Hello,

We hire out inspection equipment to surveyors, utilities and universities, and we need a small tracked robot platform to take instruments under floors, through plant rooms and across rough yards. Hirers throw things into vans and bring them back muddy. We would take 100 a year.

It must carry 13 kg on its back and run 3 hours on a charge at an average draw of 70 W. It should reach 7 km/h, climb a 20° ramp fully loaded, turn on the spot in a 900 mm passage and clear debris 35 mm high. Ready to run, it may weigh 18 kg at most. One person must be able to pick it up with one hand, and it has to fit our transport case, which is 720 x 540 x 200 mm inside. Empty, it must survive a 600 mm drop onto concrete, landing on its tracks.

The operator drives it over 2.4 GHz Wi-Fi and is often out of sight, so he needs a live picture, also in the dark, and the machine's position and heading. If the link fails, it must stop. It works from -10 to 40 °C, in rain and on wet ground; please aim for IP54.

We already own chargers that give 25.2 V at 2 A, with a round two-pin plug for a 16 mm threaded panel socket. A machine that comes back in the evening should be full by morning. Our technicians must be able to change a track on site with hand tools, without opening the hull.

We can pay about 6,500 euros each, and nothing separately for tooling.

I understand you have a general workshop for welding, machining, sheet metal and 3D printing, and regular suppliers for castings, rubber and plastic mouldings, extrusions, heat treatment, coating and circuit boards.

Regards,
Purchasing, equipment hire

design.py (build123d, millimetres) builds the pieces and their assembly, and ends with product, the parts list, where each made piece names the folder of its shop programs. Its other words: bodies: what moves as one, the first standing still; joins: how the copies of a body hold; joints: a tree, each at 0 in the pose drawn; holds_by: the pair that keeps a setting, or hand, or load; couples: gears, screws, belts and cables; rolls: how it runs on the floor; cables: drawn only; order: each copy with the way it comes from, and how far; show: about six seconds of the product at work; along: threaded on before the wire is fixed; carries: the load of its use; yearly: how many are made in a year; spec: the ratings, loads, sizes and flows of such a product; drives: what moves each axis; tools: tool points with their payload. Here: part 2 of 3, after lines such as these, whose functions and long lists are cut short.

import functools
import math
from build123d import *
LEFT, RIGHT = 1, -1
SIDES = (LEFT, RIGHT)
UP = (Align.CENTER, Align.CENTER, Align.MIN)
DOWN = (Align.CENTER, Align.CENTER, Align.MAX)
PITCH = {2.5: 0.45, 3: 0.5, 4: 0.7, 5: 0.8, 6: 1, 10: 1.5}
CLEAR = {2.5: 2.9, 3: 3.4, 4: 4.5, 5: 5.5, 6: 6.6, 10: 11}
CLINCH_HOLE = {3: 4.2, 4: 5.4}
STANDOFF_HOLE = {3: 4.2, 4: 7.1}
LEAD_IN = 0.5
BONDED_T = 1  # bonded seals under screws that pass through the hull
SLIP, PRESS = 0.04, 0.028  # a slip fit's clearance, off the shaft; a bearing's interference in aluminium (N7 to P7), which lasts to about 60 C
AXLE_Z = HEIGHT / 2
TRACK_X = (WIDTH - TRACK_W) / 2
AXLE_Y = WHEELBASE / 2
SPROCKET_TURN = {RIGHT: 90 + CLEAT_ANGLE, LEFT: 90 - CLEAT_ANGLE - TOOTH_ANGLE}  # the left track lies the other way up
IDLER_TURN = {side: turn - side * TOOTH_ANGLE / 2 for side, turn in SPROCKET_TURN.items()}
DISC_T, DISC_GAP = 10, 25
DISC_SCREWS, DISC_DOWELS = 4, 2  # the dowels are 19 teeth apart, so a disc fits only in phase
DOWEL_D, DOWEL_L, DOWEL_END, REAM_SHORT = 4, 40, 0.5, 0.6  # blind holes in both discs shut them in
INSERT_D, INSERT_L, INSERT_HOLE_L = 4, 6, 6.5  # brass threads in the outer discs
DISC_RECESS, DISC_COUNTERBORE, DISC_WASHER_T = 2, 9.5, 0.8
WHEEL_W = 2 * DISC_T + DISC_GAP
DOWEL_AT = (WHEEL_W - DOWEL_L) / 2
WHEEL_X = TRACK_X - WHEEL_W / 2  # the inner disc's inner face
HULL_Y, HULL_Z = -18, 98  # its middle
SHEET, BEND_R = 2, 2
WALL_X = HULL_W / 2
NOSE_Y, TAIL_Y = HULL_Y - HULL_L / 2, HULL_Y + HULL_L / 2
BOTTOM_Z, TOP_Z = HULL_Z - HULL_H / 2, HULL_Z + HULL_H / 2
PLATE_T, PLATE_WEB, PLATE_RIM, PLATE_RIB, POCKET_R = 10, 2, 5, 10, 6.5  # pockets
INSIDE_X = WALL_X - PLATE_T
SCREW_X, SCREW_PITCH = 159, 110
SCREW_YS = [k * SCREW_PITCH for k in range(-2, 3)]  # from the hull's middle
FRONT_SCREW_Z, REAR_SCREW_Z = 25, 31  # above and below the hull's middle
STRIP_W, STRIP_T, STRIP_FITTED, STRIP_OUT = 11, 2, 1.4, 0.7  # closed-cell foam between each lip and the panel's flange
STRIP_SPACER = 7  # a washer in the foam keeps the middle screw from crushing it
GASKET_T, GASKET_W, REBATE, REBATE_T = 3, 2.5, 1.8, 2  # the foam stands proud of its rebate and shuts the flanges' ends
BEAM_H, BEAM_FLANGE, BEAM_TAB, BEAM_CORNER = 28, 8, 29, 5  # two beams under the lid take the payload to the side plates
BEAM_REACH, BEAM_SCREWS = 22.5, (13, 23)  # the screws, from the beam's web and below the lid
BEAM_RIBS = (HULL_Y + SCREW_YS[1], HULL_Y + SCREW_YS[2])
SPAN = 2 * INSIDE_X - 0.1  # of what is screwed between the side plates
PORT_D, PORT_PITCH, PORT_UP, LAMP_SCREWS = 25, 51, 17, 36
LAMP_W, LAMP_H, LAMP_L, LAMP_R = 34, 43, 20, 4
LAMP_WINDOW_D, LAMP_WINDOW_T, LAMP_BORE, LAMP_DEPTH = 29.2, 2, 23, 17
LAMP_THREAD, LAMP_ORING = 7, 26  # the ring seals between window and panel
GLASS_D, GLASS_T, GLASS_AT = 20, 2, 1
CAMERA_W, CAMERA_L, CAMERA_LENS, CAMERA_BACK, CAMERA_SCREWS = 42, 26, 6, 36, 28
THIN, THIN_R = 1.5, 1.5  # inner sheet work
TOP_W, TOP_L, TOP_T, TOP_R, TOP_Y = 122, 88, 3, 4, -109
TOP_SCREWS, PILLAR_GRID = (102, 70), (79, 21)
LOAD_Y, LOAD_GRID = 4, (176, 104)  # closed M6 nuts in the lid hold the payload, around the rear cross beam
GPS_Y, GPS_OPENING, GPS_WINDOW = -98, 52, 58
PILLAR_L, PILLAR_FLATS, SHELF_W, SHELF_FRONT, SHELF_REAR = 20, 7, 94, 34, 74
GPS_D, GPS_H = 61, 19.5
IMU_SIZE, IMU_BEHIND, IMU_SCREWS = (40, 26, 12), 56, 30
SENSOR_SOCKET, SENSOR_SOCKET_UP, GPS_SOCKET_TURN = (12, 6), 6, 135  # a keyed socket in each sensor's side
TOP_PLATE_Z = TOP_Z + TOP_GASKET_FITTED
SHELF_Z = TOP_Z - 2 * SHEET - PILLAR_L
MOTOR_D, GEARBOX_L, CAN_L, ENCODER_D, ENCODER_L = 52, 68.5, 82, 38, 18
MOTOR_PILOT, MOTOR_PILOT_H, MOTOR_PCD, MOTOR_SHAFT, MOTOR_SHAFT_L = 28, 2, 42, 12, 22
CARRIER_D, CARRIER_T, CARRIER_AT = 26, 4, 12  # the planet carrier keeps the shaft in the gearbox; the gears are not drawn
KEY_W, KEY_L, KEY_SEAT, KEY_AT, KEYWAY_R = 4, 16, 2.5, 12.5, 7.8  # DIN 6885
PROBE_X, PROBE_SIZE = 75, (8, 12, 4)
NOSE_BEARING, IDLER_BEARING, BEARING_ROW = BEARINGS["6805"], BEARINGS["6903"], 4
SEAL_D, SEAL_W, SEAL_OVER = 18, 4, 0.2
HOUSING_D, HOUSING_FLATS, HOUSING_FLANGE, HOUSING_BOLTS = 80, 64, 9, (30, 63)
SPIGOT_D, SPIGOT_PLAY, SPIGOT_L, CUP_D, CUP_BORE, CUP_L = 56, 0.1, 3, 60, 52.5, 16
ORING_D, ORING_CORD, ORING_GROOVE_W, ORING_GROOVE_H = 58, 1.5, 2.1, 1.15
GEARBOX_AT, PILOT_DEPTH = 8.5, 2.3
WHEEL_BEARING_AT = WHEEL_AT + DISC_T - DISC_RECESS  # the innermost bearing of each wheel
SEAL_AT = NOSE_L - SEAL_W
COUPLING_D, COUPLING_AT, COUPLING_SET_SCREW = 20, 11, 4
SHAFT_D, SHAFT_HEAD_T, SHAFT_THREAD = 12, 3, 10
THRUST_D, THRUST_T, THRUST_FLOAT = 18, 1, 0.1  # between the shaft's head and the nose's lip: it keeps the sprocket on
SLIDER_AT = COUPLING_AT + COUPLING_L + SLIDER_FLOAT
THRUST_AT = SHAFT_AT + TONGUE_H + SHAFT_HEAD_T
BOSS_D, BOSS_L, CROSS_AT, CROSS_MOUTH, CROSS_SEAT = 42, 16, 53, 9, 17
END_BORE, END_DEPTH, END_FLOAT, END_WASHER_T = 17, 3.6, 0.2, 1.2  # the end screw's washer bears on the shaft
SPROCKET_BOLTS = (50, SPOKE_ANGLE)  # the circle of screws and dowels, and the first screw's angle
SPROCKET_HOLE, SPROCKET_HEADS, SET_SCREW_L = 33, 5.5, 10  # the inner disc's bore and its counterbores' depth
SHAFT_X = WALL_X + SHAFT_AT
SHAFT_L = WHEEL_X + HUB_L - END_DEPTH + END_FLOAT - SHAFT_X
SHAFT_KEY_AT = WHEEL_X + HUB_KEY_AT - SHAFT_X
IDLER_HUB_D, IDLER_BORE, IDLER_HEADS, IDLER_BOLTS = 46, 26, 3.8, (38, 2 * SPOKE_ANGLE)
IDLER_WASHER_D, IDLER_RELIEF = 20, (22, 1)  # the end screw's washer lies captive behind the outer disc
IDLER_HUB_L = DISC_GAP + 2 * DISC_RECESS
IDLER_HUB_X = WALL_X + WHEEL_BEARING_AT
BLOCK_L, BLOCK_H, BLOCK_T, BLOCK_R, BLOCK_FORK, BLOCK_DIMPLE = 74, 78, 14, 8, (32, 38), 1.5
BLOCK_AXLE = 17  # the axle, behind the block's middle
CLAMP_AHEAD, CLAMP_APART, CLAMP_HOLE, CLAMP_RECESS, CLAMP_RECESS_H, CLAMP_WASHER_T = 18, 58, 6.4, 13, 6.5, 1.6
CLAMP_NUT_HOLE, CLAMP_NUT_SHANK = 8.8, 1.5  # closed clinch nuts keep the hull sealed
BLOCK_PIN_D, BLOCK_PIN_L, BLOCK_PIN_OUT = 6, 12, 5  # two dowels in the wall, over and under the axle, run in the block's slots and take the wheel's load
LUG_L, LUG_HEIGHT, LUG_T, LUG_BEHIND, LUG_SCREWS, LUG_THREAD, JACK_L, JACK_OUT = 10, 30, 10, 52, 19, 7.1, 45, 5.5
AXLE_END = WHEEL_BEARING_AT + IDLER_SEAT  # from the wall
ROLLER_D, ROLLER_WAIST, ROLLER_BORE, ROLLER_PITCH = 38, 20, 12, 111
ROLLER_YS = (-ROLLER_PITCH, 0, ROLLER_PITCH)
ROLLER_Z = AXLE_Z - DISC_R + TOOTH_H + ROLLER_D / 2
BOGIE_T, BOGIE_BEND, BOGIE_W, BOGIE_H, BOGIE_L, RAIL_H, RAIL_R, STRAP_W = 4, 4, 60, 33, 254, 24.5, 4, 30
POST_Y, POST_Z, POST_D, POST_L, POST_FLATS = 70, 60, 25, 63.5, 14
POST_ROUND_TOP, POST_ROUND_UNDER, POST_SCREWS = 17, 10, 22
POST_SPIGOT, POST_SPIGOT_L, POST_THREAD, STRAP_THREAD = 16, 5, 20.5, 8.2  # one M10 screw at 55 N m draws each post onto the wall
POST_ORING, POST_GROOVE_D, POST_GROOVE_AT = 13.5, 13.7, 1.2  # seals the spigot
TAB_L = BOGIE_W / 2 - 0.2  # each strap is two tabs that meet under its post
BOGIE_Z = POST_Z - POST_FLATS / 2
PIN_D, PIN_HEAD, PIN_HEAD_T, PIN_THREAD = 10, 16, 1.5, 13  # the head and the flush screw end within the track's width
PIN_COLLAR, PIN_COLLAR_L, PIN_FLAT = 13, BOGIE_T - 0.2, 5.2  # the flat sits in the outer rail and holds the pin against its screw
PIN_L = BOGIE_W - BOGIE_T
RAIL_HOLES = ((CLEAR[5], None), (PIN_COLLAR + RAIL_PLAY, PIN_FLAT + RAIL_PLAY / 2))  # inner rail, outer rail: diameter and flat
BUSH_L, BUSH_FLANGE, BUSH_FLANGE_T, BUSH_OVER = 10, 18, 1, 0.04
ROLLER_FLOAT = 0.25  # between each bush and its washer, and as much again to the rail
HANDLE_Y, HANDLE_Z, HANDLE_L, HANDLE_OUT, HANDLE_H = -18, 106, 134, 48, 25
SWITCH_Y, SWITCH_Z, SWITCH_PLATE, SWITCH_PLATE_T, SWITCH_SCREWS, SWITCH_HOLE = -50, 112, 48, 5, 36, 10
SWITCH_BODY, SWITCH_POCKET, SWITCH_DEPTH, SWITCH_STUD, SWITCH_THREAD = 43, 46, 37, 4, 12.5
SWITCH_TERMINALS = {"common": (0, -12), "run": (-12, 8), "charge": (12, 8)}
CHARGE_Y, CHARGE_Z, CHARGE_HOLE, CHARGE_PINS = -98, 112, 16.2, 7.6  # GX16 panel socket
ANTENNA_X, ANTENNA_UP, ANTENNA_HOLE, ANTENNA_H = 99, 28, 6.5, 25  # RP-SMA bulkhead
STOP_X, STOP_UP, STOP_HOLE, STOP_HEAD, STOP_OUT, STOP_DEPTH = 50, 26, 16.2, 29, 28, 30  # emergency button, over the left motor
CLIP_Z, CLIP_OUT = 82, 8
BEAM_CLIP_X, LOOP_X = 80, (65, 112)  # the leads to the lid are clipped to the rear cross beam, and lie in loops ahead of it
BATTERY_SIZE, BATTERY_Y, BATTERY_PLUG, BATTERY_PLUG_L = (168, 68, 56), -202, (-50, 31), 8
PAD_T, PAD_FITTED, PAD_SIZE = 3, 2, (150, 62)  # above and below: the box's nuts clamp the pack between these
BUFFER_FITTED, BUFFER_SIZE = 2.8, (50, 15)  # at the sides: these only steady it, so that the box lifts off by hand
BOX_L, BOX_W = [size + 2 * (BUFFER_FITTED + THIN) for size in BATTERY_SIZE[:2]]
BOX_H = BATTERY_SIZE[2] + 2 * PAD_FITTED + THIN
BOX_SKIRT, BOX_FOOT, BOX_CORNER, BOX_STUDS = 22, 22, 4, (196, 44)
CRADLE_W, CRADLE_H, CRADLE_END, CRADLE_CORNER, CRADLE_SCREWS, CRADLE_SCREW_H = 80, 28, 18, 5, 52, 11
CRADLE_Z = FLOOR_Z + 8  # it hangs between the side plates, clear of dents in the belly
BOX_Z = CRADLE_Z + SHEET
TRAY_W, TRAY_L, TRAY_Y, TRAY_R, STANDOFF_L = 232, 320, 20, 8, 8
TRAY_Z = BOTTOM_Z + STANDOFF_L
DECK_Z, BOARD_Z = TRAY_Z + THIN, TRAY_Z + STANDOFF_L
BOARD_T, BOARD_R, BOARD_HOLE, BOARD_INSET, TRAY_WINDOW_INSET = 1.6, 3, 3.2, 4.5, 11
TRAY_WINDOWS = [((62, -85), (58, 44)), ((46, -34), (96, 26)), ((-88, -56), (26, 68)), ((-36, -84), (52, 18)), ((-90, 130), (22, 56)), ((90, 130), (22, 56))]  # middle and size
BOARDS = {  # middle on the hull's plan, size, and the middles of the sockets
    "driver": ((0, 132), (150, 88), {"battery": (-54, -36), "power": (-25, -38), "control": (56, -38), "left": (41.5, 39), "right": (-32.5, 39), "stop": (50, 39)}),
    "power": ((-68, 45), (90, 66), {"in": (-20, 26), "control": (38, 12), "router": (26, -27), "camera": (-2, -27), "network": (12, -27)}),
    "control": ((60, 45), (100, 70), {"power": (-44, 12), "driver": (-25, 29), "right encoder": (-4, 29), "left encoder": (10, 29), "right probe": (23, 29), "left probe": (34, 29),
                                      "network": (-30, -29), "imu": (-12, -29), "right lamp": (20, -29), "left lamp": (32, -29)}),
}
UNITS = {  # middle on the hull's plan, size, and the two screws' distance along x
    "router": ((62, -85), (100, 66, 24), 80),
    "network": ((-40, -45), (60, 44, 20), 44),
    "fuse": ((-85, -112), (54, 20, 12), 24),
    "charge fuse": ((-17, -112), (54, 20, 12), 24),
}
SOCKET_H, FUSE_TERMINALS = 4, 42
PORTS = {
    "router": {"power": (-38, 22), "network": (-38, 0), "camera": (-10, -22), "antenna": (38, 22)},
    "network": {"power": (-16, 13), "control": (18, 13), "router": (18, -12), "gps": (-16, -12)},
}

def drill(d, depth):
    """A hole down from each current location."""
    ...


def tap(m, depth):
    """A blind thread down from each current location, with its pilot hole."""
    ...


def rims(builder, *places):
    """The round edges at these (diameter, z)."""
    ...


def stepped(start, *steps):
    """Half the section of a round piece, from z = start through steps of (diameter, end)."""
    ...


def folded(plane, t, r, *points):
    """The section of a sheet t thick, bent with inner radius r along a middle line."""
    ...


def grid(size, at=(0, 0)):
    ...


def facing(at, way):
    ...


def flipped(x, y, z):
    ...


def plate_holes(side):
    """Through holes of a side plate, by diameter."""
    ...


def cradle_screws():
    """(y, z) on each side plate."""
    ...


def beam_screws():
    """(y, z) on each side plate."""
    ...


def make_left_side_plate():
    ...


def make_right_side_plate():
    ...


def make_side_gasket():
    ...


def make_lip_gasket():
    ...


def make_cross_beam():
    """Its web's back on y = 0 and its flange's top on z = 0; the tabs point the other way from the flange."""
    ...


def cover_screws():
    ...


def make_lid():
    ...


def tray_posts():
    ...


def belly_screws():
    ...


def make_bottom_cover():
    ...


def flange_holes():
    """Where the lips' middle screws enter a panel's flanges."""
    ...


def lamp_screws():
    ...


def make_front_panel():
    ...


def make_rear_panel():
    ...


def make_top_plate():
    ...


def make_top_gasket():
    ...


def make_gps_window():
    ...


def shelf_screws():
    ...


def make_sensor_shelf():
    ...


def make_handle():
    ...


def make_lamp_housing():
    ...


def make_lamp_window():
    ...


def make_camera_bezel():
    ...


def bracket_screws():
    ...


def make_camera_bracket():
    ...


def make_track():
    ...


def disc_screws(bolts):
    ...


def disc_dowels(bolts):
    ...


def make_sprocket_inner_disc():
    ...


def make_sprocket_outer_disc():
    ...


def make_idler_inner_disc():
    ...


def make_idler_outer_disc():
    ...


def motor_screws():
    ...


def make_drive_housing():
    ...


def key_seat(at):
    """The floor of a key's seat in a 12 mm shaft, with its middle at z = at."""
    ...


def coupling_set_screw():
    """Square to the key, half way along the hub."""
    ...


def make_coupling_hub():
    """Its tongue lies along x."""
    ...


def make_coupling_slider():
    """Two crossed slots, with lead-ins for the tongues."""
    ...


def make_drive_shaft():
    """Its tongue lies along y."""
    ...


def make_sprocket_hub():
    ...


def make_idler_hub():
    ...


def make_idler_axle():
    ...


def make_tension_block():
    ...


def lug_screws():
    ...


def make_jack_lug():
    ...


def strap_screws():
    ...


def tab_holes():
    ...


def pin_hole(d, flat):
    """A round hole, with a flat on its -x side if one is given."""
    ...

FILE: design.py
def bogie_rail(hole):
    """Upside down: the rail's outer face on x = 0, its two tabs on z = 0."""
    with BuildPart() as rail:
        with BuildSketch(Plane.YZ):
            with Locations((0, BOGIE_H - RAIL_H / 2)):
                RectangleRounded(BOGIE_L, RAIL_H, RAIL_R)
        extrude(amount=BOGIE_T)
        tab = folded(Plane.XZ, BOGIE_T, BOGIE_BEND, (BOGIE_T / 2, BOGIE_H), (BOGIE_T / 2, BOGIE_T / 2), (TAB_L, BOGIE_T / 2))
        for k in (-1, 1):
            extrude(Pos(0, k * POST_Y) * tab, STRAP_W / 2, both=True)
        for y in ROLLER_YS:
            extrude(Plane((0, y, BOGIE_Z - ROLLER_Z), (0, 0, 1), (1, 0, 0)) * pin_hole(*hole), BOGIE_T, mode=Mode.SUBTRACT)
        with Locations(*tab_holes()):
            Hole(CLEAR[4] / 2)
    return rail.part


def make_inner_bogie_rail():
    """Countersunk for the pins' screws."""
    with BuildPart() as rail:
        add(bogie_rail(RAIL_HOLES[0]))
        with Locations(*[facing((0, y, BOGIE_Z - ROLLER_Z), (-1, 0, 0)) for y in ROLLER_YS]):
            CounterSinkHole(5 / 2, 2.24 * 5 / 2, BOGIE_T, 90)
    return rail.part


def make_outer_bogie_rail():
    return bogie_rail(RAIL_HOLES[1])


def post_holes():
    return [facing((0, -POST_FLATS / 2, TRACK_X - WALL_X + k * POST_SCREWS / 2), (0, -1, 0)) for k in (-1, 1)]


def make_bogie_post():
    with BuildPart() as post:
        revolve(stepped(-POST_SPIGOT_L, (POST_SPIGOT - SLIP, -POST_GROOVE_AT - ORING_GROOVE_W), (POST_GROOVE_D, -POST_GROOVE_AT), (POST_SPIGOT - SLIP, 0), (POST_D, POST_L)), Axis.Z)
        chamfer(rims(post, (POST_SPIGOT - SLIP, -POST_SPIGOT_L), (POST_D, POST_L)), LEAD_IN)
        for k, start in ((1, POST_ROUND_TOP), (-1, POST_ROUND_UNDER)):
            with Locations((0, k * (POST_FLATS + POST_D) / 2, start)):
                Box(POST_D, POST_D, POST_L, align=UP, mode=Mode.SUBTRACT)
        with Locations(flipped(0, 0, -POST_SPIGOT_L)):
            tap(10, POST_THREAD)
        with Locations(*post_holes()):
            tap(4, STRAP_THREAD)
    return post.part


def make_roller():
    with BuildPart() as roller:
        revolve(stepped(0, (ROLLER_D, DISC_T), (ROLLER_WAIST, DISC_T + DISC_GAP), (ROLLER_D, WHEEL_W)), Axis.Z)
        Hole(ROLLER_BORE / 2)
        chamfer(rims(roller, *[(d, z) for d in (ROLLER_D, ROLLER_BORE) for z in (0, WHEEL_W)]), LEAD_IN)
    return roller.part


def make_roller_pin():
    with BuildPart() as pin:
        revolve(stepped(-PIN_L, (PIN_D - 0.05, -PIN_COLLAR_L), (PIN_COLLAR, 0), (PIN_HEAD, PIN_HEAD_T)), Axis.Z)
        chamfer(rims(pin, (PIN_HEAD, PIN_HEAD_T)), 0.7)
        chamfer(rims(pin, (PIN_D - 0.05, -PIN_L), (PIN_COLLAR, -PIN_COLLAR_L)), 0.3)
        with Locations(flipped(0, 0, -PIN_L)):
            tap(5, PIN_THREAD)
        with Locations((0, PIN_FLAT, 0)):
            Box(PIN_COLLAR, PIN_COLLAR, PIN_COLLAR_L, align=(Align.CENTER, Align.MIN, Align.MAX), mode=Mode.SUBTRACT)
    return pin.part


# ---------------------------------------------------------------- battery box, tray and boards

def make_battery_cradle():
    """A channel with its underside on z = 0, and its ends turned up against the side plates."""
    side, end, middle = (CRADLE_W - SHEET) / 2, (SPAN - SHEET) / 2, SHEET / 2
    with BuildPart() as cradle:
        extrude(folded(Plane.YZ, SHEET, BEND_R, (-side, CRADLE_H), (-side, middle), (side, middle), (side, CRADLE_H)), SPAN / 2 - CRADLE_CORNER, both=True)
        extrude(folded(Plane.XZ, SHEET, BEND_R, (-end, CRADLE_END), (-end, middle), (end, middle), (end, CRADLE_END)), CRADLE_W / 2 - CRADLE_CORNER, both=True)
        with Locations(*grid(BOX_STUDS)):
            Hole(4 / 2)
        with Locations(*[facing((0, y - BATTERY_Y, CRADLE_SCREW_H), (1, 0, 0)) for y, _ in cradle_screws()]):
            Hole(CLEAR[4] / 2)
    return cradle.part


def make_battery_box():
    """Upside down: its roof on z = 0, two skirts, two end walls with feet."""
    end, skirt, foot = (BOX_L - THIN) / 2, (BOX_W - THIN) / 2, BOX_L / 2 + BOX_FOOT
    low, high = THIN / 2, BOX_H - THIN / 2
    with BuildPart() as box:
        extrude(folded(Plane.XZ, THIN, THIN_R, (-foot, high), (-end, high), (-end, low), (end, low), (end, high), (foot, high)), BOX_W / 2 - BOX_CORNER, both=True)
        extrude(folded(Plane.YZ, THIN, THIN_R, (-skirt, BOX_SKIRT), (-skirt, low), (skirt, low), (skirt, BOX_SKIRT)), BOX_L / 2 - BOX_CORNER, both=True)
        with Locations(*grid(BOX_STUDS)):
            Hole(CLEAR[5] / 2)
    return box.part


def foam_pad(size):
    with BuildPart() as pad:
        with BuildSketch():
            RectangleRounded(*size, 4)
        extrude(amount=PAD_T)
    return pad.part


def make_battery_pad():
    return foam_pad(PAD_SIZE)


def make_battery_buffer():
    return foam_pad(BUFFER_SIZE)


def buffer_places():
    """Inside the box: two on each skirt, one on each end wall."""
    z = BOX_SKIRT - BUFFER_SIZE[1] / 2 - 1
    return ([Plane((x, y, z), (1, 0, 0), (0, -y, 0)).location for x, y in grid((BOX_L / 2, BOX_W - 2 * THIN))]
            + [Plane((k * (BOX_L / 2 - THIN), 0, z), (0, 1, 0), (-k, 0, 0)).location for k in (-1, 1)])


def board_holes(name, at=(0, 0)):
    return grid([v - 2 * BOARD_INSET for v in BOARDS[name][1]], at)


def board_posts():
    return [p for name, (at, *_) in BOARDS.items() for p in board_holes(name, at)]


def unit_screws():
    return [(x + k * apart / 2, y) for (x, y), _, apart in UNITS.values() for k in (-1, 1)]


def make_electronics_tray():
    with BuildPart() as tray:
        with BuildSketch():
            RectangleRounded(TRAY_W, TRAY_L, TRAY_R)
            for (x, y), size in TRAY_WINDOWS + [(at, [v - 2 * TRAY_WINDOW_INSET for v in board]) for at, board, _ in BOARDS.values()]:
                with Locations((x, y - TRAY_Y)):
                    RectangleRounded(*size, TRAY_R, mode=Mode.SUBTRACT)
        extrude(amount=THIN)
        for d, places in ((CLEAR[4], tray_posts()), (STANDOFF_HOLE[3], board_posts()), (CLEAR[3], unit_screws())):
            with Locations(*[(x, y - TRAY_Y) for x, y in places]):
                Hole(d / 2)
    return tray.part


def bare_board(name):
    with BuildPart() as board:
        with BuildSketch():
            RectangleRounded(*BOARDS[name][1], BOARD_R)
        extrude(amount=BOARD_T)
        with Locations(*board_holes(name)):
            Hole(BOARD_HOLE / 2)
    return board.part


def make_driver_board():
    return bare_board("driver")


def make_power_board():
    return bare_board("power")


def make_controller_board():
    return bare_board("control")


# ---------------------------------------------------------------- bought: fasteners, bearings, seals

def make_screw(head, m, length):
    """ISO 7380 button, ISO 4762 cap, ISO 7045 pan, ISO 10642 countersunk and ISO 4026 set screws."""
    d, h, key = {("button", 3): (5.7, 1.65, 2), ("button", 4): (7.6, 2.2, 2.5), ("button", 5): (9.5, 2.75, 3), ("cap", 3): (5.5, 3, 2.5), ("cap", 4): (7, 4, 3), ("cap", 5): (8.5, 5, 4),
                 ("cap", 6): (10, 6, 5), ("cap", 10): (16, 10, 8), ("pan", 2.5): (5, 2.1, 1.6), ("sunk", 5): (11.2, 0, 3), ("set", 4): (4, 0, 2), ("set", 6): (6, 0, 3)}[head, m]
    with BuildPart() as screw:
        Cylinder(m / 2, length, align=DOWN)
        if head == "sunk":
            Cone(m / 2, d / 2, (d - m) / 2, align=DOWN)
        elif head == "cap":
            Cylinder(d / 2, h, align=UP)
        elif head != "set":
            with BuildSketch(Plane.XZ):
                with BuildLine():
                    Polyline((0.25 * d, h), (0, h), (0, 0), (d / 2, 0), (d / 2, 0.15 * h))
                    RadiusArc((d / 2, 0.15 * h), (0.25 * d, h), -0.55 * d)
                make_face()
            revolve(axis=Axis.Z)
        with BuildSketch(Plane.XY.offset(h)):
            RegularPolygon(key / 2, 6, major_radius=False)
        extrude(amount=-0.35 * m, mode=Mode.SUBTRACT)
    return screw.part


def make_nut(m, flats, h, collar=0.0):
    with BuildPart() as nut:
        with BuildSketch():
            RegularPolygon(flats / 2, 6, major_radius=False)
        extrude(amount=h)
        if collar:
            Cylinder(0.46 * flats, h + collar, align=UP)
        Hole(m / 2)
    return nut.part


def make_sleeve(bore, *steps, start=0.0):
    """Washers, bushes, bearing rings and clinch fasteners."""
    with BuildPart() as sleeve:
        revolve(stepped(start, *steps), Axis.Z)
        if bore:
            Hole(bore / 2)
    return sleeve.part


def make_closed_nut():
    with BuildPart() as nut:
        revolve(stepped(0.1 - CLAMP_NUT_SHANK, (CLAMP_NUT_HOLE, 0), (11.1, 3), (9.7, 12.7)), Axis.Z)
        with Locations(flipped(0, 0, -CLAMP_NUT_SHANK)):
            drill(6, 11.5)
    return nut.part


def make_bearing(sizes):
    bore, outside, width, ring = sizes
    return make_sleeve(bore, (ring, width)), make_sleeve(ring + 0.5, (outside, width))


def make_shaft_seal():
    r, big = (SHAFT_D - SLIP) / 2, (SEAL_D + SEAL_OVER) / 2
    with BuildPart() as seal:
        with BuildSketch(Plane.XZ):
            Polygon((r, 0.3), (r + 1, 0), (big, 0), (big, SEAL_W), (big - 0.8, SEAL_W), (big - 0.8, 1.5), (r + 1.6, 1.5), (r + 1.6, 3.7), (r + 1, 3.7), (r, 2.9), (r + 0.9, 1.5), (r, 0.7), align=None)
        revolve(axis=Axis.Z)
    return seal.part


def make_o_ring(d):
    with BuildPart() as ring:
        Torus((d + ORING_CORD) / 2, ORING_CORD / 2)
    return ring.part


def make_key():
    with BuildPart() as key:
        with BuildSketch():
            SlotOverall(KEY_L, KEY_W)
        extrude(amount=KEY_W)
        chamfer(key.faces().sort_by(Axis.Z)[0].edges() + key.faces().sort_by(Axis.Z)[-1].edges(), 0.2)
    return key.part


def make_pillar():
    with BuildPart() as pillar:
        Cylinder(0.59 * PILLAR_FLATS, PILLAR_L, align=UP)
        chamfer(pillar.edges().filter_by(GeomType.CIRCLE), 0.08 * PILLAR_FLATS)
        with BuildSketch():
            RegularPolygon(PILLAR_FLATS / 2, 6, major_radius=False, rotation=30)
        extrude(amount=PILLAR_L, mode=Mode.INTERSECT)
        Hole(4 / 2)
    return pillar.part


# ---------------------------------------------------------------- bought: motors and electrics

def make_gearbox():
    with BuildPart() as gearbox:
        revolve(stepped(-GEARBOX_L, (MOTOR_D, -GEARBOX_L + 10), (MOTOR_D - 0.6, -14), (MOTOR_D, 0), (MOTOR_PILOT, MOTOR_PILOT_H)), Axis.Z)
        with Locations((0, 0, MOTOR_PILOT_H)):
            drill(22, MOTOR_PILOT_H)
            drill(MOTOR_SHAFT + 0.04, 16)
        with Locations((0, 0, 0.1 - CARRIER_AT)):
            drill(CARRIER_D + 0.4, CARRIER_T + 0.2)
        with Locations(*motor_screws()):
            drill(5, 10.5)
    return gearbox.part


def make_gearbox_shaft():
    with BuildPart() as shaft:
        revolve(stepped(-CARRIER_AT - CARRIER_T, (CARRIER_D, -CARRIER_AT), (MOTOR_SHAFT - 0.02, MOTOR_SHAFT_L)), Axis.Z)
        chamfer(rims(shaft, (MOTOR_SHAFT - 0.02, MOTOR_SHAFT_L)), LEAD_IN)
        with BuildSketch(key_seat(KEY_AT)):
            SlotOverall(KEY_L, KEY_W)
        extrude(amount=KEY_W, mode=Mode.SUBTRACT)
    return shaft.part


def make_drive_motor():
    tail = -GEARBOX_L - CAN_L
    with BuildPart() as motor:
        revolve(stepped(tail, (MOTOR_D, -GEARBOX_L)), Axis.Z)
        fillet(rims(motor, (MOTOR_D, tail)), 1.5)
        with Locations(*[(k * 14, 16.5, tail) for k in (-1, 1)]):
            Box(4, 3, 8, align=DOWN)  # the two terminals
    return motor.part


def make_encoder():
    front = -GEARBOX_L - CAN_L
    with BuildPart() as encoder:
        revolve(stepped(front - ENCODER_L, (ENCODER_D, front)), Axis.Z)
        with Locations((0, ENCODER_D / 2, front - 13)):
            Box(10, 8, 5)  # its socket
    return encoder.part


def make_motor_probe():
    with BuildPart() as probe:
        with Locations((0, MOTOR_D / 2 + PROBE_SIZE[2] / 2 - 1)):
            Box(PROBE_SIZE[0], PROBE_SIZE[2] + 2, PROBE_SIZE[1])
        Hole(MOTOR_D / 2 + 0.05, PROBE_SIZE[1])
    return probe.part


def make_switch_plate():
    with BuildPart() as plate:
        with BuildSketch():
            RectangleRounded(SWITCH_PLATE, SWITCH_PLATE, 3)
        extrude(amount=SWITCH_PLATE_T)
        fillet(plate.edges().group_by(Axis.Z)[-1], 1)
        Hole(SWITCH_HOLE / 2 - 1)
        with Locations(*[(x, y, SWITCH_PLATE_T) for x, y in grid((SWITCH_SCREWS, SWITCH_SCREWS))]):
            CounterBoreHole(CLEAR[4] / 2, 4.1, SWITCH_PLATE_T / 2)
        with Locations((0, 0, SWITCH_PLATE_T)):
            with PolarLocations(17.5, 3, 30, 180):
                Box(3, 1, 0.8, mode=Mode.SUBTRACT)  # charge, off, run
    return plate.part


def make_switch_body():
    back = -PLATE_WEB - SWITCH_DEPTH
    with BuildPart() as body:
        with BuildSketch(Plane.XY.offset(back)):
            RectangleRounded(SWITCH_BODY, SWITCH_BODY, 3)
        extrude(amount=SWITCH_DEPTH)
        with Locations(*[(x, y, back) for x, y in SWITCH_TERMINALS.values()]):
            Cylinder(4, SWITCH_STUD, align=DOWN)
        with Locations((0, 0, -PLATE_WEB)):
            drill(6, 8)
            with Locations(*grid((SWITCH_SCREWS, SWITCH_SCREWS))):
                drill(4, SWITCH_THREAD)
    return body.part


def make_switch_knob():
    with BuildPart() as knob:
        revolve(stepped(-PLATE_WEB - 7.8, (5.9, SWITCH_PLATE_T + 0.2), (29, SWITCH_PLATE_T + 3)), Axis.Z)
        with BuildSketch(Plane.XY.offset(SWITCH_PLATE_T + 3)):
            SlotOverall(28, 7, rotation=90)
        extrude(amount=17)
        fillet(knob.edges().group_by(Axis.Z)[-1], 1)
    return knob.part


def make_charge_socket():
    with BuildPart() as socket:
        revolve(stepped(-7.5, (16, -2.5), (19, 0), (16, 11.5)), Axis.Z)
        with Locations((0, 0, 11.5)):
            drill(13.2, 10.5)
        with Locations(*[(0, k * CHARGE_PINS / 2, -12) for k in (-1, 1)]):
            Cylinder(1, 21.5, align=UP)
    return socket.part


def make_socket_cap():
    with BuildPart() as cap:
        revolve(stepped(-6, (19, 2)), Axis.Z)
        drill(15.8, 6)
        fillet(rims(cap, (19, 2)), 1)
    return cap.part


def make_antenna():
    with BuildPart() as antenna:
        revolve(stepped(0, (9, 10.5)), Axis.Z)
        with Locations(facing((0, 0, 6.5), (0, 1, 0))):
            Cylinder(3.25, ANTENNA_H, align=UP)
        fillet(antenna.edges().sort_by(Axis.Y)[-1], 1.5)
        with Locations(flipped(0, 0, 0)):
            drill(6.35, 5)
    return antenna.part


def make_stop_button():
    with BuildPart() as button:
        revolve(stepped(-STOP_DEPTH, (16, 0), (20, 12), (STOP_HEAD, STOP_OUT)), Axis.Z)
        fillet(rims(button, (STOP_HEAD, STOP_OUT)), 3)
    return button.part


def make_led_lamp():
    with BuildPart() as lamp:
        with BuildSketch(Plane.XZ):
            Polygon((0, 10), (2.5, 12), (10.3, 0), (11.2, 0), (11.2, 1.5), (6, 12), (10, 12), (10, 13.6), (0, 13.6), align=None)
        revolve(axis=Axis.Z)
    return lamp.part


def make_camera():
    with BuildPart() as camera:
        with BuildSketch():
            RectangleRounded(CAMERA_W, CAMERA_W, 3)
        extrude(amount=-CAMERA_L)
        with Locations((0, 0, -CAMERA_L)):
            Cylinder(9, CAMERA_LENS, align=DOWN)
        with Locations(*[(k * 10, -CAMERA_W / 2, -12) for k in (-1, 1)]):
            Box(14, 2 * SOCKET_H, 12)  # network and supply sockets
        with Locations(*[(k * CAMERA_SCREWS / 2, 0) for k in (-1, 1)]):
            drill(3, 6)
    return camera.part


def sensor_socket(out, turn=0.0):
    """On a sensor's side, with z pointing along its lead."""
    return Rot(0, 0, turn) * Plane((out, 0, SENSOR_SOCKET_UP), (0, 1, 0), (1, 0, 0)).location


def keyed_socket():
    """A shroud with a keyway, sunk 1 into its case."""
    with BuildPart() as socket:
        with Locations((0, 0, -1)):
            Box(*SENSOR_SOCKET, SOCKET_H + 1, align=UP)
        with BuildSketch(Plane.XY.offset(SOCKET_H)):
            Rectangle(*[v - 2 for v in SENSOR_SOCKET])
            Rectangle(3, SENSOR_SOCKET[1] / 2, align=(Align.CENTER, Align.MIN))
        extrude(amount=1 - SOCKET_H, mode=Mode.SUBTRACT)
    return socket.part


def make_gps_receiver():
    with BuildPart() as gps:
        Cylinder(GPS_D / 2, GPS_H, align=UP)
        fillet(rims(gps, (GPS_D, GPS_H)), 6)
        with Locations(flipped(0, 0, 0)):
            drill(3, 6)
        add(sensor_socket(GPS_D / 2, GPS_SOCKET_TURN) * keyed_socket())
    return gps.part


def cased_unit(size, screws, sockets=(), socket=(12, 10)):
    """A case with two M3 threads in its underside and sockets on its top."""
    with BuildPart() as unit:
        with BuildSketch():
            RectangleRounded(*size[:2], 3)
        extrude(amount=size[2])
        for x, y in sockets:
            with Locations((x, y, size[2])):
                Box(*socket, SOCKET_H, align=UP)
        with Locations(*[flipped(k * screws / 2, 0, 0) for k in (-1, 1)]):
            drill(3, 6)
    return unit.part


def make_inertial_unit():
    with BuildPart() as imu:
        add(cased_unit(IMU_SIZE, IMU_SCREWS))
        add(sensor_socket(IMU_SIZE[0] / 2) * keyed_socket())
    return imu.part


def make_fuse_holder():
    _, size, screws = UNITS["fuse"]
    with BuildPart() as holder:
        add(cased_unit(size, screws, [(k * FUSE_TERMINALS / 2, 0) for k in (-1, 1)], (7, 7)))
        with Locations((0, 0, size[2])):
            Box(19, 5, 12, align=UP)  # the blade fuse
    return holder.part


def make_battery():
    with BuildPart() as battery:
        Box(*BATTERY_SIZE, align=UP)
        fillet(battery.edges().filter_by(Axis.X), 3)
        with Locations((BATTERY_PLUG[0], BATTERY_SIZE[1] / 2, BATTERY_PLUG[1])):
            Box(22, BATTERY_PLUG_L, 10, align=(Align.CENTER, Align.MIN, Align.CENTER))  # its two-pin plug
    return battery.part


def make_cable_clip():
    with BuildPart() as clip:
        Box(8, 24, 1.5, align=UP)
        with BuildSketch(Plane.YZ):
            with Locations((0, CLIP_OUT)):
                RectangleRounded(20, 2 * CLIP_OUT - 1, 3)
                RectangleRounded(17, 2 * CLIP_OUT - 4, 1.5, mode=Mode.SUBTRACT)
        extrude(amount=2.5, both=True)
    return clip.part


# ---------------------------------------------------------------- places

def outward(side, x, y, z, turn=0.0):
    """On one side of the robot, with z pointing outward and y up."""
    return Plane((side * x, y, z), (0, side, 0), (side, 0, 0)).location * Rot(0, 0, turn)


def inward(side, x, y, z):
    return outward(side, x, y, z) * Rot(0, 180, 0)


def drive(side, out):
    return outward(side, WALL_X + out, AXLE_Y, AXLE_Z)


def sprocket(side, x):
    return outward(side, x, AXLE_Y, AXLE_Z, side * SPROCKET_TURN[side])


def idler(side, x):
    return outward(side, x, -AXLE_Y, AXLE_Z, side * IDLER_TURN[side])


def tensioner(side, behind):
    """On the wall, with x pointing to the rear."""
    return outward(side, WALL_X, -AXLE_Y + behind, AXLE_Z, 90 - 90 * side)


def bogie(side):
    return Location((side * TRACK_X, 0, BOGIE_Z), (0, 0, 90 - 90 * side)) * Rot(0, 180, 0)


BOTTOM, LID = Pos(0, HULL_Y, BOTTOM_Z), flipped(0, HULL_Y, TOP_Z)
FRONT = Plane((0, NOSE_Y, HULL_Z), (-1, 0, 0), (0, 1, 0)).location
REAR = Plane((0, TAIL_Y, HULL_Z), (1, 0, 0), (0, -1, 0)).location
HEAD = FRONT * Pos(0, PORT_UP, SHEET)
SWITCH = outward(RIGHT, WALL_X, SWITCH_Y, SWITCH_Z)
CHARGE = outward(RIGHT, WALL_X - PLATE_WEB, CHARGE_Y, CHARGE_Z)
AERIAL = REAR * flipped(ANTENNA_X, ANTENNA_UP, 0)
STOP = REAR * flipped(STOP_X, STOP_UP, 0)
SHELF = Pos(0, GPS_Y, SHELF_Z)
GPS, IMU = SHELF * Pos(0, 0, SHEET), SHELF * Pos(0, IMU_BEHIND, SHEET)
BATTERY, BOX = Pos(0, BATTERY_Y, BOX_Z + PAD_FITTED), flipped(0, BATTERY_Y, BOX_Z + BOX_H)
BEAMS = [Location((0, y, TOP_Z - SHEET), (0, 0, turn)) * Pos(0, -BEAM_REACH) for y, turn in zip(BEAM_RIBS, (0, 180))]

ROLLERS = [(s, y) for s in SIDES for y in ROLLER_YS]
POSTS = [(s, k * POST_Y) for s in SIDES for k in (-1, 1)]
CLIPS = [(LEFT, HULL_Y + y) for y in SCREW_YS[1:4]] + [(RIGHT, HULL_Y + y) for y in SCREW_YS[2:4]]
BEAM_CLIPS = [BEAMS[1] * Plane((-s * BEAM_CLIP_X, THIN, -THIN - BEAM_H / 2), (1, 0, 0), (0, 1, 0)).location for s in SIDES]

if __name__ == "__main__":
    gasket, track, housing, shaft, hub = make_side_gasket(), make_track(), make_drive_housing(), make_drive_shaft(), make_sprocket_hub()
    sprocket_inner, sprocket_outer, idler_inner, idler_outer = make_sprocket_inner_disc(), make_sprocket_outer_disc(), make_idler_inner_disc(), make_idler_outer_disc()
    idler_hub, axle, block, lug, beam = make_idler_hub(), make_idler_axle(), make_tension_block(), make_jack_lug(), make_cross_beam()
    inner_rail, outer_rail, post, roller, pin, pad = make_inner_bogie_rail(), make_outer_bogie_rail(), make_bogie_post(), make_roller(), make_roller_pin(), make_battery_pad()
    lamp_housing, lamp_window, led, clip = make_lamp_housing(), make_lamp_window(), make_led_lamp(), make_cable_clip()
    gearbox, motor, encoder, gearbox_shaft, key, probe = make_gearbox(), make_drive_motor(), make_encoder(), make_gearbox_shaft(), make_key(), make_motor_probe()
    coupling_hub, slider, thrust_washer = make_coupling_hub(), make_coupling_slider(), make_sleeve(SHAFT_D + 0.1, (THRUST_D, THRUST_T))
    (inner_6805, outer_6805), (inner_6903, outer_6903) = make_bearing(NOSE_BEARING), make_bearing(IDLER_BEARING)
    seal, o_ring, post_ring, lamp_ring = make_shaft_seal(), make_o_ring(ORING_D), make_o_ring(POST_ORING), make_o_ring(LAMP_ORING)
    lip_gasket, lip_spacer, buffer = make_lip_gasket(), make_sleeve(4.2, (STRIP_SPACER, STRIP_FITTED)), make_battery_buffer()
    m3x6, m3x8, m4x8, m4x10, m4x16, m5x12, m5x45 = [make_screw("button", m, length) for m, length in ((3, 6), (3, 8), (4, 8), (4, 10), (4, 16), (5, 12), (5, JACK_L))]
    m3x35, m3x40, m4x20, m6x25, m6x30, m10x25 = [make_screw("cap", m, length) for m, length in ((3, 35), (3, 40), (4, 20), (6, 25), (6, 30), (10, 25))]
    lamp_screw, motor_screw, stud = make_screw("pan", 2.5, 8), make_screw("sunk", 5, 16), make_sleeve(0, (4, 12))
    set_m4, set_m6 = make_screw("set", 4, COUPLING_SET_SCREW), make_screw("set", 6, SET_SCREW_L)
    nut_m4, closed_nut, pillar = make_nut(4, 7, 3.2, 1.8), make_closed_nut(), make_pillar()
    washer_m3, washer_m4, washer_m5 = make_sleeve(3.2, (9, DISC_WASHER_T)), make_sleeve(4.3, (16, END_WASHER_T)), make_sleeve(5.3, (IDLER_WASHER_D, END_WASHER_T))
    clamp_washer, washer_m10 = make_sleeve(6.4, (12, CLAMP_WASHER_T)), make_sleeve(10.5, (20, 2))
    dowel, block_pin, insert = make_sleeve(0, (DOWEL_D, DOWEL_L)), make_sleeve(0, (BLOCK_PIN_D, BLOCK_PIN_L)), make_sleeve(3, (INSERT_D, 0), start=-INSERT_L)
    bonded_m4, bonded_m6, sealed = make_sleeve(4.9, (8.6, BONDED_T)), make_sleeve(6.7, (11, BONDED_T)), Pos(0, 0, BONDED_T)
    clinch, standoff_m3, standoff_m4 = make_sleeve(4, (CLINCH_HOLE[4], 0), (7.9, 2), start=-0.9), make_sleeve(3, (STANDOFF_HOLE[3], STANDOFF_L)), make_sleeve(4, (STANDOFF_HOLE[4], STANDOFF_L))
    bush = make_sleeve(PIN_D + 0.03, (ROLLER_BORE + BUSH_OVER, 0), (BUSH_FLANGE, BUSH_FLANGE_T), start=BUSH_FLANGE_T - BUSH_L)
    lips = [end * Plane(place.position, (k, 0, 0), place.z_axis.direction).location for end in (FRONT, REAR) for k, place in zip((-1, 1), flange_holes())]
    nose_bearings = [drive(s, WHEEL_BEARING_AT + k * NOSE_BEARING[2]) for s in SIDES for k in range(BEARING_ROW)]
    idler_bearings = [idler(s, IDLER_HUB_X + k * IDLER_BEARING[2]) for s in SIDES for k in range(BEARING_ROW)]
    sprocket_heads = [sprocket(s, WHEEL_X) * flipped(x, y, SPROCKET_HEADS) for s in SIDES for x, y in disc_screws(SPROCKET_BOLTS)]
    idler_heads = [idler(s, WHEEL_X) * flipped(x, y, IDLER_HEADS) for s in SIDES for x, y in disc_screws(IDLER_BOLTS)]
    clamps = [tensioner(s, -CLAMP_AHEAD) * Pos(0, k * CLAMP_APART / 2) for s in SIDES for k in (-1, 1)]
    roller_ends = [place for s, y in ROLLERS for place in (inward(s, WHEEL_X, y, ROLLER_Z), outward(s, WHEEL_X + WHEEL_W, y, ROLLER_Z))]
    housing_screws = [drive(s, -PLATE_T) * flipped(x, y, 0) for s in SIDES for x, y in grid(HOUSING_BOLTS)]
    handle_screws = [inward(LEFT, INSIDE_X, HULL_Y, HULL_Z) * Pos(*p) for p in plate_holes(LEFT)[CLEAR[6]]]

    assembly = Compound(children=[
        BOTTOM * make_bottom_cover(),  # Bottom cover-1
        inward(LEFT, WALL_X, HULL_Y, HULL_Z) * make_left_side_plate(),  # Left side plate-1
        inward(RIGHT, WALL_X, HULL_Y, HULL_Z) * make_right_side_plate(),  # Right side plate-1
        *[inward(s, INSIDE_X + REBATE_T, HULL_Y, HULL_Z) * gasket for s in SIDES],  # Side gasket
        FRONT * make_front_panel(),  # Front panel-1
        REAR * make_rear_panel(),  # Rear panel-1
        LID * make_lid(),  # Lid-1
        *[side * place * m4x8 for side in (BOTTOM, LID) for place in cover_screws()],  # Cover screw
        *[BOTTOM * place * m4x8 for place in belly_screws()],  # Belly screw
        *[end * flipped(x, y, 0) * m4x8 for end, z in ((FRONT, FRONT_SCREW_Z), (REAR, REAR_SCREW_Z)) for x, y in grid((2 * SCREW_X, 2 * z))],  # Panel screw
        *[end * place * flipped(0, 0, -SHEET) * clinch for end in (FRONT, REAR) for place in flange_holes()],  # Flange nut
        *[place * lip_gasket for place in lips],  # Lip gasket
        *[place * lip_spacer for place in lips],  # Lip spacer
        *[place * beam for place in BEAMS],  # Cross beam
        *[inward(s, SPAN / 2 - THIN, y, z) * m4x8 for s in SIDES for y, z in beam_screws()],  # Beam screw
        *[place * clip for place in BEAM_CLIPS],  # Beam clip

        Pos(0, TOP_Y, TOP_Z) * make_top_gasket(),  # Top gasket-1
        Pos(0, TOP_Y, TOP_PLATE_Z) * make_top_plate(),  # Top plate-1
        Pos(0, GPS_Y, TOP_PLATE_Z - SHEET) * make_gps_window(),  # GPS window-1
        *[flipped(x, y, TOP_Z - SHEET) * clinch for x, y in grid(TOP_SCREWS, (0, TOP_Y))],  # Lid nut
        *[flipped(x, y, TOP_Z - SHEET) * closed_nut for x, y in grid(LOAD_GRID, (0, LOAD_Y))],  # Load nut
        *[Pos(x, y, TOP_PLATE_Z + TOP_T) * m4x10 for x, y in grid(TOP_SCREWS, (0, TOP_Y)) + grid(PILLAR_GRID, (0, GPS_Y))],  # Top screw
        *[SHELF * Pos(x, y, SHEET) * pillar for x, y in grid(PILLAR_GRID)],  # Pillar
        SHELF * make_sensor_shelf(),  # Sensor shelf-1
        *[SHELF * flipped(x, y, 0) * m4x8 for x, y in grid(PILLAR_GRID)],  # Shelf screw
        GPS * make_gps_receiver(),  # GPS receiver-1
        IMU * make_inertial_unit(),  # Inertial unit-1
        *[SHELF * flipped(x, y, 0) * m3x6 for x, y in shelf_screws()],  # Sensor screw

        *[HEAD * Location((-s * PORT_PITCH, 0, 0), (0, 0, 90 + 90 * s)) * lamp_housing for s in SIDES],  # Lamp housing
        *[HEAD * Pos(-s * PORT_PITCH, 0, ORING_GROOVE_H) * lamp_window for s in SIDES],  # Lamp window
        *[HEAD * Pos(-s * PORT_PITCH, 0, ORING_GROOVE_H / 2) * lamp_ring for s in SIDES],  # Lamp O-ring
        *[HEAD * Pos(-s * PORT_PITCH, 0, LAMP_DEPTH - 13.6) * led for s in SIDES],  # LED lamp
        *[FRONT * flipped(x, y, 0) * lamp_screw for x, y in lamp_screws()],  # Lamp screw
        HEAD * make_camera_bezel(),  # Camera bezel-1
        HEAD * Pos(0, 0, GLASS_AT) * make_sleeve(0, (GLASS_D, GLASS_T)),  # Camera glass-1
        HEAD * Pos(0, 0, CAMERA_BACK) * make_camera(),  # Camera-1
        HEAD * Pos(0, 0, LAMP_L) * make_camera_bracket(),  # Camera bracket-1
        *[HEAD * Pos(k * CAMERA_SCREWS / 2, 0, CAMERA_BACK + THIN) * m3x6 for k in (-1, 1)],  # Camera screw
        *[HEAD * Pos(x, y, LAMP_L + THIN) * m3x8 for x, y in bracket_screws()],  # Bracket screw

        *[drive(s, 0) * housing for s in SIDES],  # Drive housing
        *[drive(s, ORING_GROOVE_H / 2) * o_ring for s in SIDES],  # Housing O-ring
        *[place * bonded_m4 for place in housing_screws],  # Housing screw seal
        *[place * sealed * m4x20 for place in housing_screws],  # Housing screw
        *[drive(s, GEARBOX_AT) * gearbox for s in SIDES],  # Gearbox
        *[drive(s, GEARBOX_AT) * motor for s in SIDES],  # Drive motor
        *[drive(s, GEARBOX_AT) * encoder for s in SIDES],  # Encoder
        *[sprocket(s, WALL_X + GEARBOX_AT) * gearbox_shaft for s in SIDES],  # Gearbox shaft
        *[sprocket(s, WALL_X + GEARBOX_AT) * key_seat(KEY_AT).location * key for s in SIDES],  # Key
        *[drive(s, CUP_L) * Pos(x, y) * motor_screw for s in SIDES for x, y in motor_screws()],  # Motor screw
        *[outward(s, PROBE_X, AXLE_Y, AXLE_Z) * probe for s in SIDES],  # Motor probe
        *[sprocket(s, WALL_X + COUPLING_AT) * coupling_hub for s in SIDES],  # Coupling hub
        *[sprocket(s, WALL_X + COUPLING_AT) * coupling_set_screw() * set_m4 for s in SIDES],  # Coupling set screw
        *[sprocket(s, WALL_X + SLIDER_AT) * slider for s in SIDES],  # Coupling slider
        *[sprocket(s, SHAFT_X) * shaft for s in SIDES],  # Drive shaft
        *[drive(s, THRUST_AT) * thrust_washer for s in SIDES],  # Thrust washer
        *[drive(s, SEAL_AT) * seal for s in SIDES],  # Shaft seal
        *[place * inner_6805 for place in nose_bearings],  # Nose bearing inner ring
        *[place * outer_6805 for place in nose_bearings],  # Nose bearing outer ring
        *[sprocket(s, WHEEL_X) * hub for s in SIDES],  # Sprocket hub
        *[sprocket(s, WHEEL_X) * sprocket_inner for s in SIDES],  # Sprocket inner disc
        *[sprocket(s, WHEEL_X + DISC_T + DISC_GAP) * sprocket_outer for s in SIDES],  # Sprocket outer disc
        *[sprocket(s, WHEEL_X) * Pos(x, y, DOWEL_AT) * dowel for s in SIDES for x, y in disc_dowels(SPROCKET_BOLTS)],  # Sprocket dowel
        *[sprocket(s, WHEEL_X) * flipped(x, y, DISC_T + DISC_GAP) * insert for s in SIDES for x, y in disc_screws(SPROCKET_BOLTS)],  # Sprocket insert
        *[place * washer_m3 for place in sprocket_heads],  # Sprocket screw washer
        *[place * Pos(0, 0, DISC_WASHER_T) * m3x35 for place in sprocket_heads],  # Sprocket screw
        *[sprocket(s, SHAFT_X) * key_seat(SHAFT_KEY_AT).location * key for s in SIDES],  # Hub key
        *[sprocket(s, WHEEL_X) * facing((0, SHAFT_D / 2 - KEY_SEAT + KEY_W + SET_SCREW_L, CROSS_AT), (0, 1, 0)) * set_m6 for s in SIDES],  # Hub set screw
        *[sprocket(s, SHAFT_X + SHAFT_L) * washer_m4 for s in SIDES],  # Shaft washer
        *[sprocket(s, SHAFT_X + SHAFT_L + END_WASHER_T) * m4x10 for s in SIDES],  # Shaft end screw

        *[tensioner(s, -BLOCK_AXLE) * block for s in SIDES],  # Tension block
        *[place * flipped(0, 0, -PLATE_T) * closed_nut for place in clamps],  # Block nut
        *[tensioner(s, 0) * Pos(0, k * CLAMP_APART / 2, BLOCK_PIN_OUT - BLOCK_PIN_L) * block_pin for s in SIDES for k in (-1, 1)],  # Block dowel
        *[place * Pos(0, 0, BLOCK_T - CLAMP_RECESS_H) * clamp_washer for place in clamps],  # Block washer
        *[place * Pos(0, 0, BLOCK_T - CLAMP_RECESS_H + CLAMP_WASHER_T) * m6x25 for place in clamps],  # Block screw
        *[tensioner(s, LUG_BEHIND) * lug for s in SIDES],  # Jack lug
        *[tensioner(s, LUG_BEHIND) * Pos(x, y, LUG_T) * m4x16 for s in SIDES for x, y in lug_screws()],  # Lug screw
        *[tensioner(s, BLOCK_L / 2 - BLOCK_AXLE - BLOCK_DIMPLE + JACK_L) * Location((0, 0, JACK_OUT), (0, 90, 0)) * m5x45 for s in SIDES],  # Jack screw
        *[tensioner(s, 0) * axle for s in SIDES],  # Idler axle
        *[place * inner_6903 for place in idler_bearings],  # Idler bearing inner ring
        *[place * outer_6903 for place in idler_bearings],  # Idler bearing outer ring
        *[idler(s, WALL_X + AXLE_END) * washer_m5 for s in SIDES],  # Idler washer
        *[idler(s, WALL_X + AXLE_END + END_WASHER_T) * m5x12 for s in SIDES],  # Idler end screw
        *[idler(s, IDLER_HUB_X) * idler_hub for s in SIDES],  # Idler hub
        *[idler(s, WHEEL_X) * idler_inner for s in SIDES],  # Idler inner disc
        *[idler(s, WHEEL_X + DISC_T + DISC_GAP) * idler_outer for s in SIDES],  # Idler outer disc
        *[idler(s, WHEEL_X) * Pos(x, y, DOWEL_AT) * dowel for s in SIDES for x, y in disc_dowels(IDLER_BOLTS)],  # Idler dowel
        *[idler(s, IDLER_HUB_X) * flipped(x, y, IDLER_HUB_L) * insert for s in SIDES for x, y in disc_screws(IDLER_BOLTS)],  # Idler insert
        *[place * washer_m3 for place in idler_heads],  # Idler screw washer
        *[place * Pos(0, 0, DISC_WASHER_T) * m3x40 for place in idler_heads],  # Idler screw

        *[outward(s, WALL_X, y, POST_Z) * post for s, y in POSTS],  # Bogie post
        *[outward(s, WALL_X - POST_GROOVE_AT - ORING_GROOVE_W / 2, y, POST_Z) * post_ring for s, y in POSTS],  # Post O-ring
        *[inward(s, INSIDE_X, y, POST_Z) * washer_m10 for s, y in POSTS],  # Post washer
        *[inward(s, INSIDE_X - 2, y, POST_Z) * m10x25 for s, y in POSTS],  # Post screw
        *[bogie(s) * Location((BOGIE_W / 2, 0, 0), (0, 0, 180)) * inner_rail for s in SIDES],  # Inner bogie rail
        *[bogie(s) * Pos(-BOGIE_W / 2, 0) * outer_rail for s in SIDES],  # Outer bogie rail
        *[bogie(s) * Pos(x, y, BOGIE_T) * m4x10 for s in SIDES for x, y in strap_screws()],  # Strap screw
        *[outward(s, WHEEL_X, y, ROLLER_Z) * roller for s, y in ROLLERS],  # Roller
        *[place * bush for place in roller_ends],  # Roller bush
        *[place * Pos(0, 0, BUSH_FLANGE_T + ROLLER_FLOAT) * washer_m10 for place in roller_ends],  # Roller washer
        *[outward(s, TRACK_X + BOGIE_W / 2, y, ROLLER_Z) * pin for s, y in ROLLERS],  # Roller pin
        *[inward(s, TRACK_X - BOGIE_W / 2, y, ROLLER_Z) * motor_screw for s, y in ROLLERS],  # Pin screw
        *[outward(LEFT, s * TRACK_X, 0, AXLE_Z) * Rot(90 + 90 * s, 0, 0) * track for s in SIDES],  # Track

        Location((WALL_X, HANDLE_Y, HANDLE_Z - HANDLE_H / 2), (0, 0, -90)) * make_handle(),  # Handle-1
        *[place * bonded_m6 for place in handle_screws],  # Handle screw seal
        *[place * sealed * m6x30 for place in handle_screws],  # Handle screw
        SWITCH * make_switch_plate(),  # Switch plate-1
        SWITCH * make_switch_body(),  # Switch body-1
        SWITCH * make_switch_knob(),  # Switch knob-1
        *[SWITCH * Pos(x, y, SWITCH_PLATE_T / 2) * m4x16 for x, y in grid((SWITCH_SCREWS, SWITCH_SCREWS))],  # Switch screw
        CHARGE * make_charge_socket(),  # Charge socket-1
        CHARGE * Pos(0, 0, PLATE_WEB) * make_nut(16, 18, 2),  # Charge socket nut-1
        CHARGE * Pos(0, 0, 11.5) * make_socket_cap(),  # Socket cap-1
        AERIAL * make_sleeve(0, (3, -SHEET - 3), (9, -SHEET), (6.35, 6.5), start=-SHEET - 8),  # Antenna jack-1
        AERIAL * make_nut(6.35, 8, 2),  # Antenna nut-1
        AERIAL * Pos(0, 0, 2) * make_antenna(),  # Antenna-1
        STOP * make_stop_button(),  # Stop button-1
        STOP * Pos(0, 0, -SHEET - 2) * make_nut(16, 18, 2),  # Stop nut-1
        *[inward(s, INSIDE_X, y, CLIP_Z) * clip for s, y in CLIPS],  # Cable clip

        Pos(0, BATTERY_Y, CRADLE_Z) * make_battery_cradle(),  # Battery cradle-1
        *[inward(s, SPAN / 2 - SHEET, y, z) * m4x8 for s in SIDES for y, z in cradle_screws()],  # Cradle screw
        *[Pos(0, BATTERY_Y, z) * pad for z in (BOX_Z, BOX_Z + BOX_H - THIN - PAD_T)],  # Battery pad
        BATTERY * make_battery(),  # Battery-1
        BOX * make_battery_box(),  # Battery box-1
        *[BOX * place * buffer for place in buffer_places()],  # Battery buffer
        *[Pos(x, y, CRADLE_Z) * stud for x, y in grid(BOX_STUDS, (0, BATTERY_Y))],  # Box stud
        *[Pos(x, y, BOX_Z + THIN) * nut_m4 for x, y in grid(BOX_STUDS, (0, BATTERY_Y))],  # Box nut
        *[Pos(x, y, BOTTOM_Z) * standoff_m4 for x, y in tray_posts()],  # Tray standoff
        Pos(0, TRAY_Y, TRAY_Z) * make_electronics_tray(),  # Electronics tray-1
        *[Pos(x, y, DECK_Z) * m4x8 for x, y in tray_posts()],  # Tray screw
        *[Pos(x, y, TRAY_Z) * standoff_m3 for x, y in board_posts()],  # Board standoff
        Pos(*BOARDS["driver"][0], BOARD_Z) * make_driver_board(),  # Driver board-1
        Pos(*BOARDS["power"][0], BOARD_Z) * make_power_board(),  # Power board-1
        Pos(*BOARDS["control"][0], BOARD_Z) * make_controller_board(),  # Controller board-1
        *[Pos(x, y, BOARD_Z + BOARD_T) * m3x6 for x, y in board_posts()],  # Board screw
        Pos(*UNITS["router"][0], DECK_Z) * cased_unit(*UNITS["router"][1:], PORTS["router"].values()),  # Router-1
        Pos(*UNITS["network"][0], DECK_Z) * cased_unit(*UNITS["network"][1:], PORTS["network"].values()),  # Network module-1
        Pos(*UNITS["fuse"][0], DECK_Z) * make_fuse_holder(),  # Fuse holder-1
        Pos(*UNITS["charge fuse"][0], DECK_Z) * make_fuse_holder(),  # Charge fuse holder-1
        *[flipped(x, y, TRAY_Z) * m3x6 for x, y in unit_screws()],  # Unit screw
    ])

# ---------------------------------------------------------------- product

ALU, SHEET_ALU, ACETAL, STAINLESS = "aluminium 6061-T6", "aluminium 5052-H32", "acetal (POM)", "stainless steel 303"
POWDER, ANODISED, BLACK, DARK_SCREW = "#3b3e42 paint", "#2c2d2f anodised aluminium", "#2c2d2f plastic", "#6c6e70 steel"
GEARMOTOR = "planetary gear motor 52 mm, 24 V, 19:1, 290 rpm, 0.83 N m at 2.75 A, 6.4 N m at 16 A, two-channel Hall encoder"
MAIN_SWITCH = "rotary cam switch 32 A DC, charge-off-run, plate 48 x 48, IP65"
CHARGE_SOCKET = "round two-pin charging socket with nut, M16 x 1, 7 A"
JACK = "RP-SMA bulkhead jack with nut, 50 ohm"
STOP_BUTTON = "emergency stop button for a 16 mm hole, latching, two normally closed contacts, IP65, with nut"
ROLLER_NAMES = [f"{side} {place} roller" for side in ("left", "right") for place in ("front", "middle", "rear")]


def made(material, finish, *names):
    return {name: {"folder": name.lower().replace(" ", "_"), "material": material, "finish": finish} for name in names}


def standard(size, *names, **more):
    return {name: {"bought": size, **more} for name in names}


def unit(sold_as, material, finish, grams, threads=()):
    return {"bought": sold_as, "material": material, "finish": finish, "grams": grams, **({"threads": list(threads)} if threads else {})}


def thread(d, places, start, end, male=False, pitch=None):
    return [{"male": male, "d": d, "pitch": pitch or PITCH[d], "from": [x, y, start], "to": [x, y, end]} for x, y in places]


def case_threads(apart):
    return thread(3, [(-apart / 2, 0), (apart / 2, 0)], 0, 6)


def each(name, count, group=0):
    """The names of a piece's copies in one group of count."""
    return [f"{name}-{group * count + k + 1}" for k in range(count)]


def wheel_copies(name, k):
    """The hub and discs of one wheel, and what fastens them."""
    counts = {"hub": 1, "inner disc": 1, "outer disc": 1, "dowel": DISC_DOWELS, "insert": DISC_SCREWS, "screw washer": DISC_SCREWS, "screw": DISC_SCREWS}
    return [copy for piece, count in counts.items() for copy in each(f"{name} {piece}", count, k)]


def put(copies, way=None, travel=40, **more):
    return {"put": copies.split(", ") if isinstance(copies, str) else copies, **({"from": [float(v) for v in way], "travel": travel} if way else {}), **more}


def group(name, *steps):
    return {"group": name, "steps": list(steps)}


def back(place):
    return tuple(place.z_axis.direction)


ABOVE, BELOW, AHEAD, BEHIND = (0, 0, 1), (0, 0, -1), (0, -1, 0), (0, 1, 0)
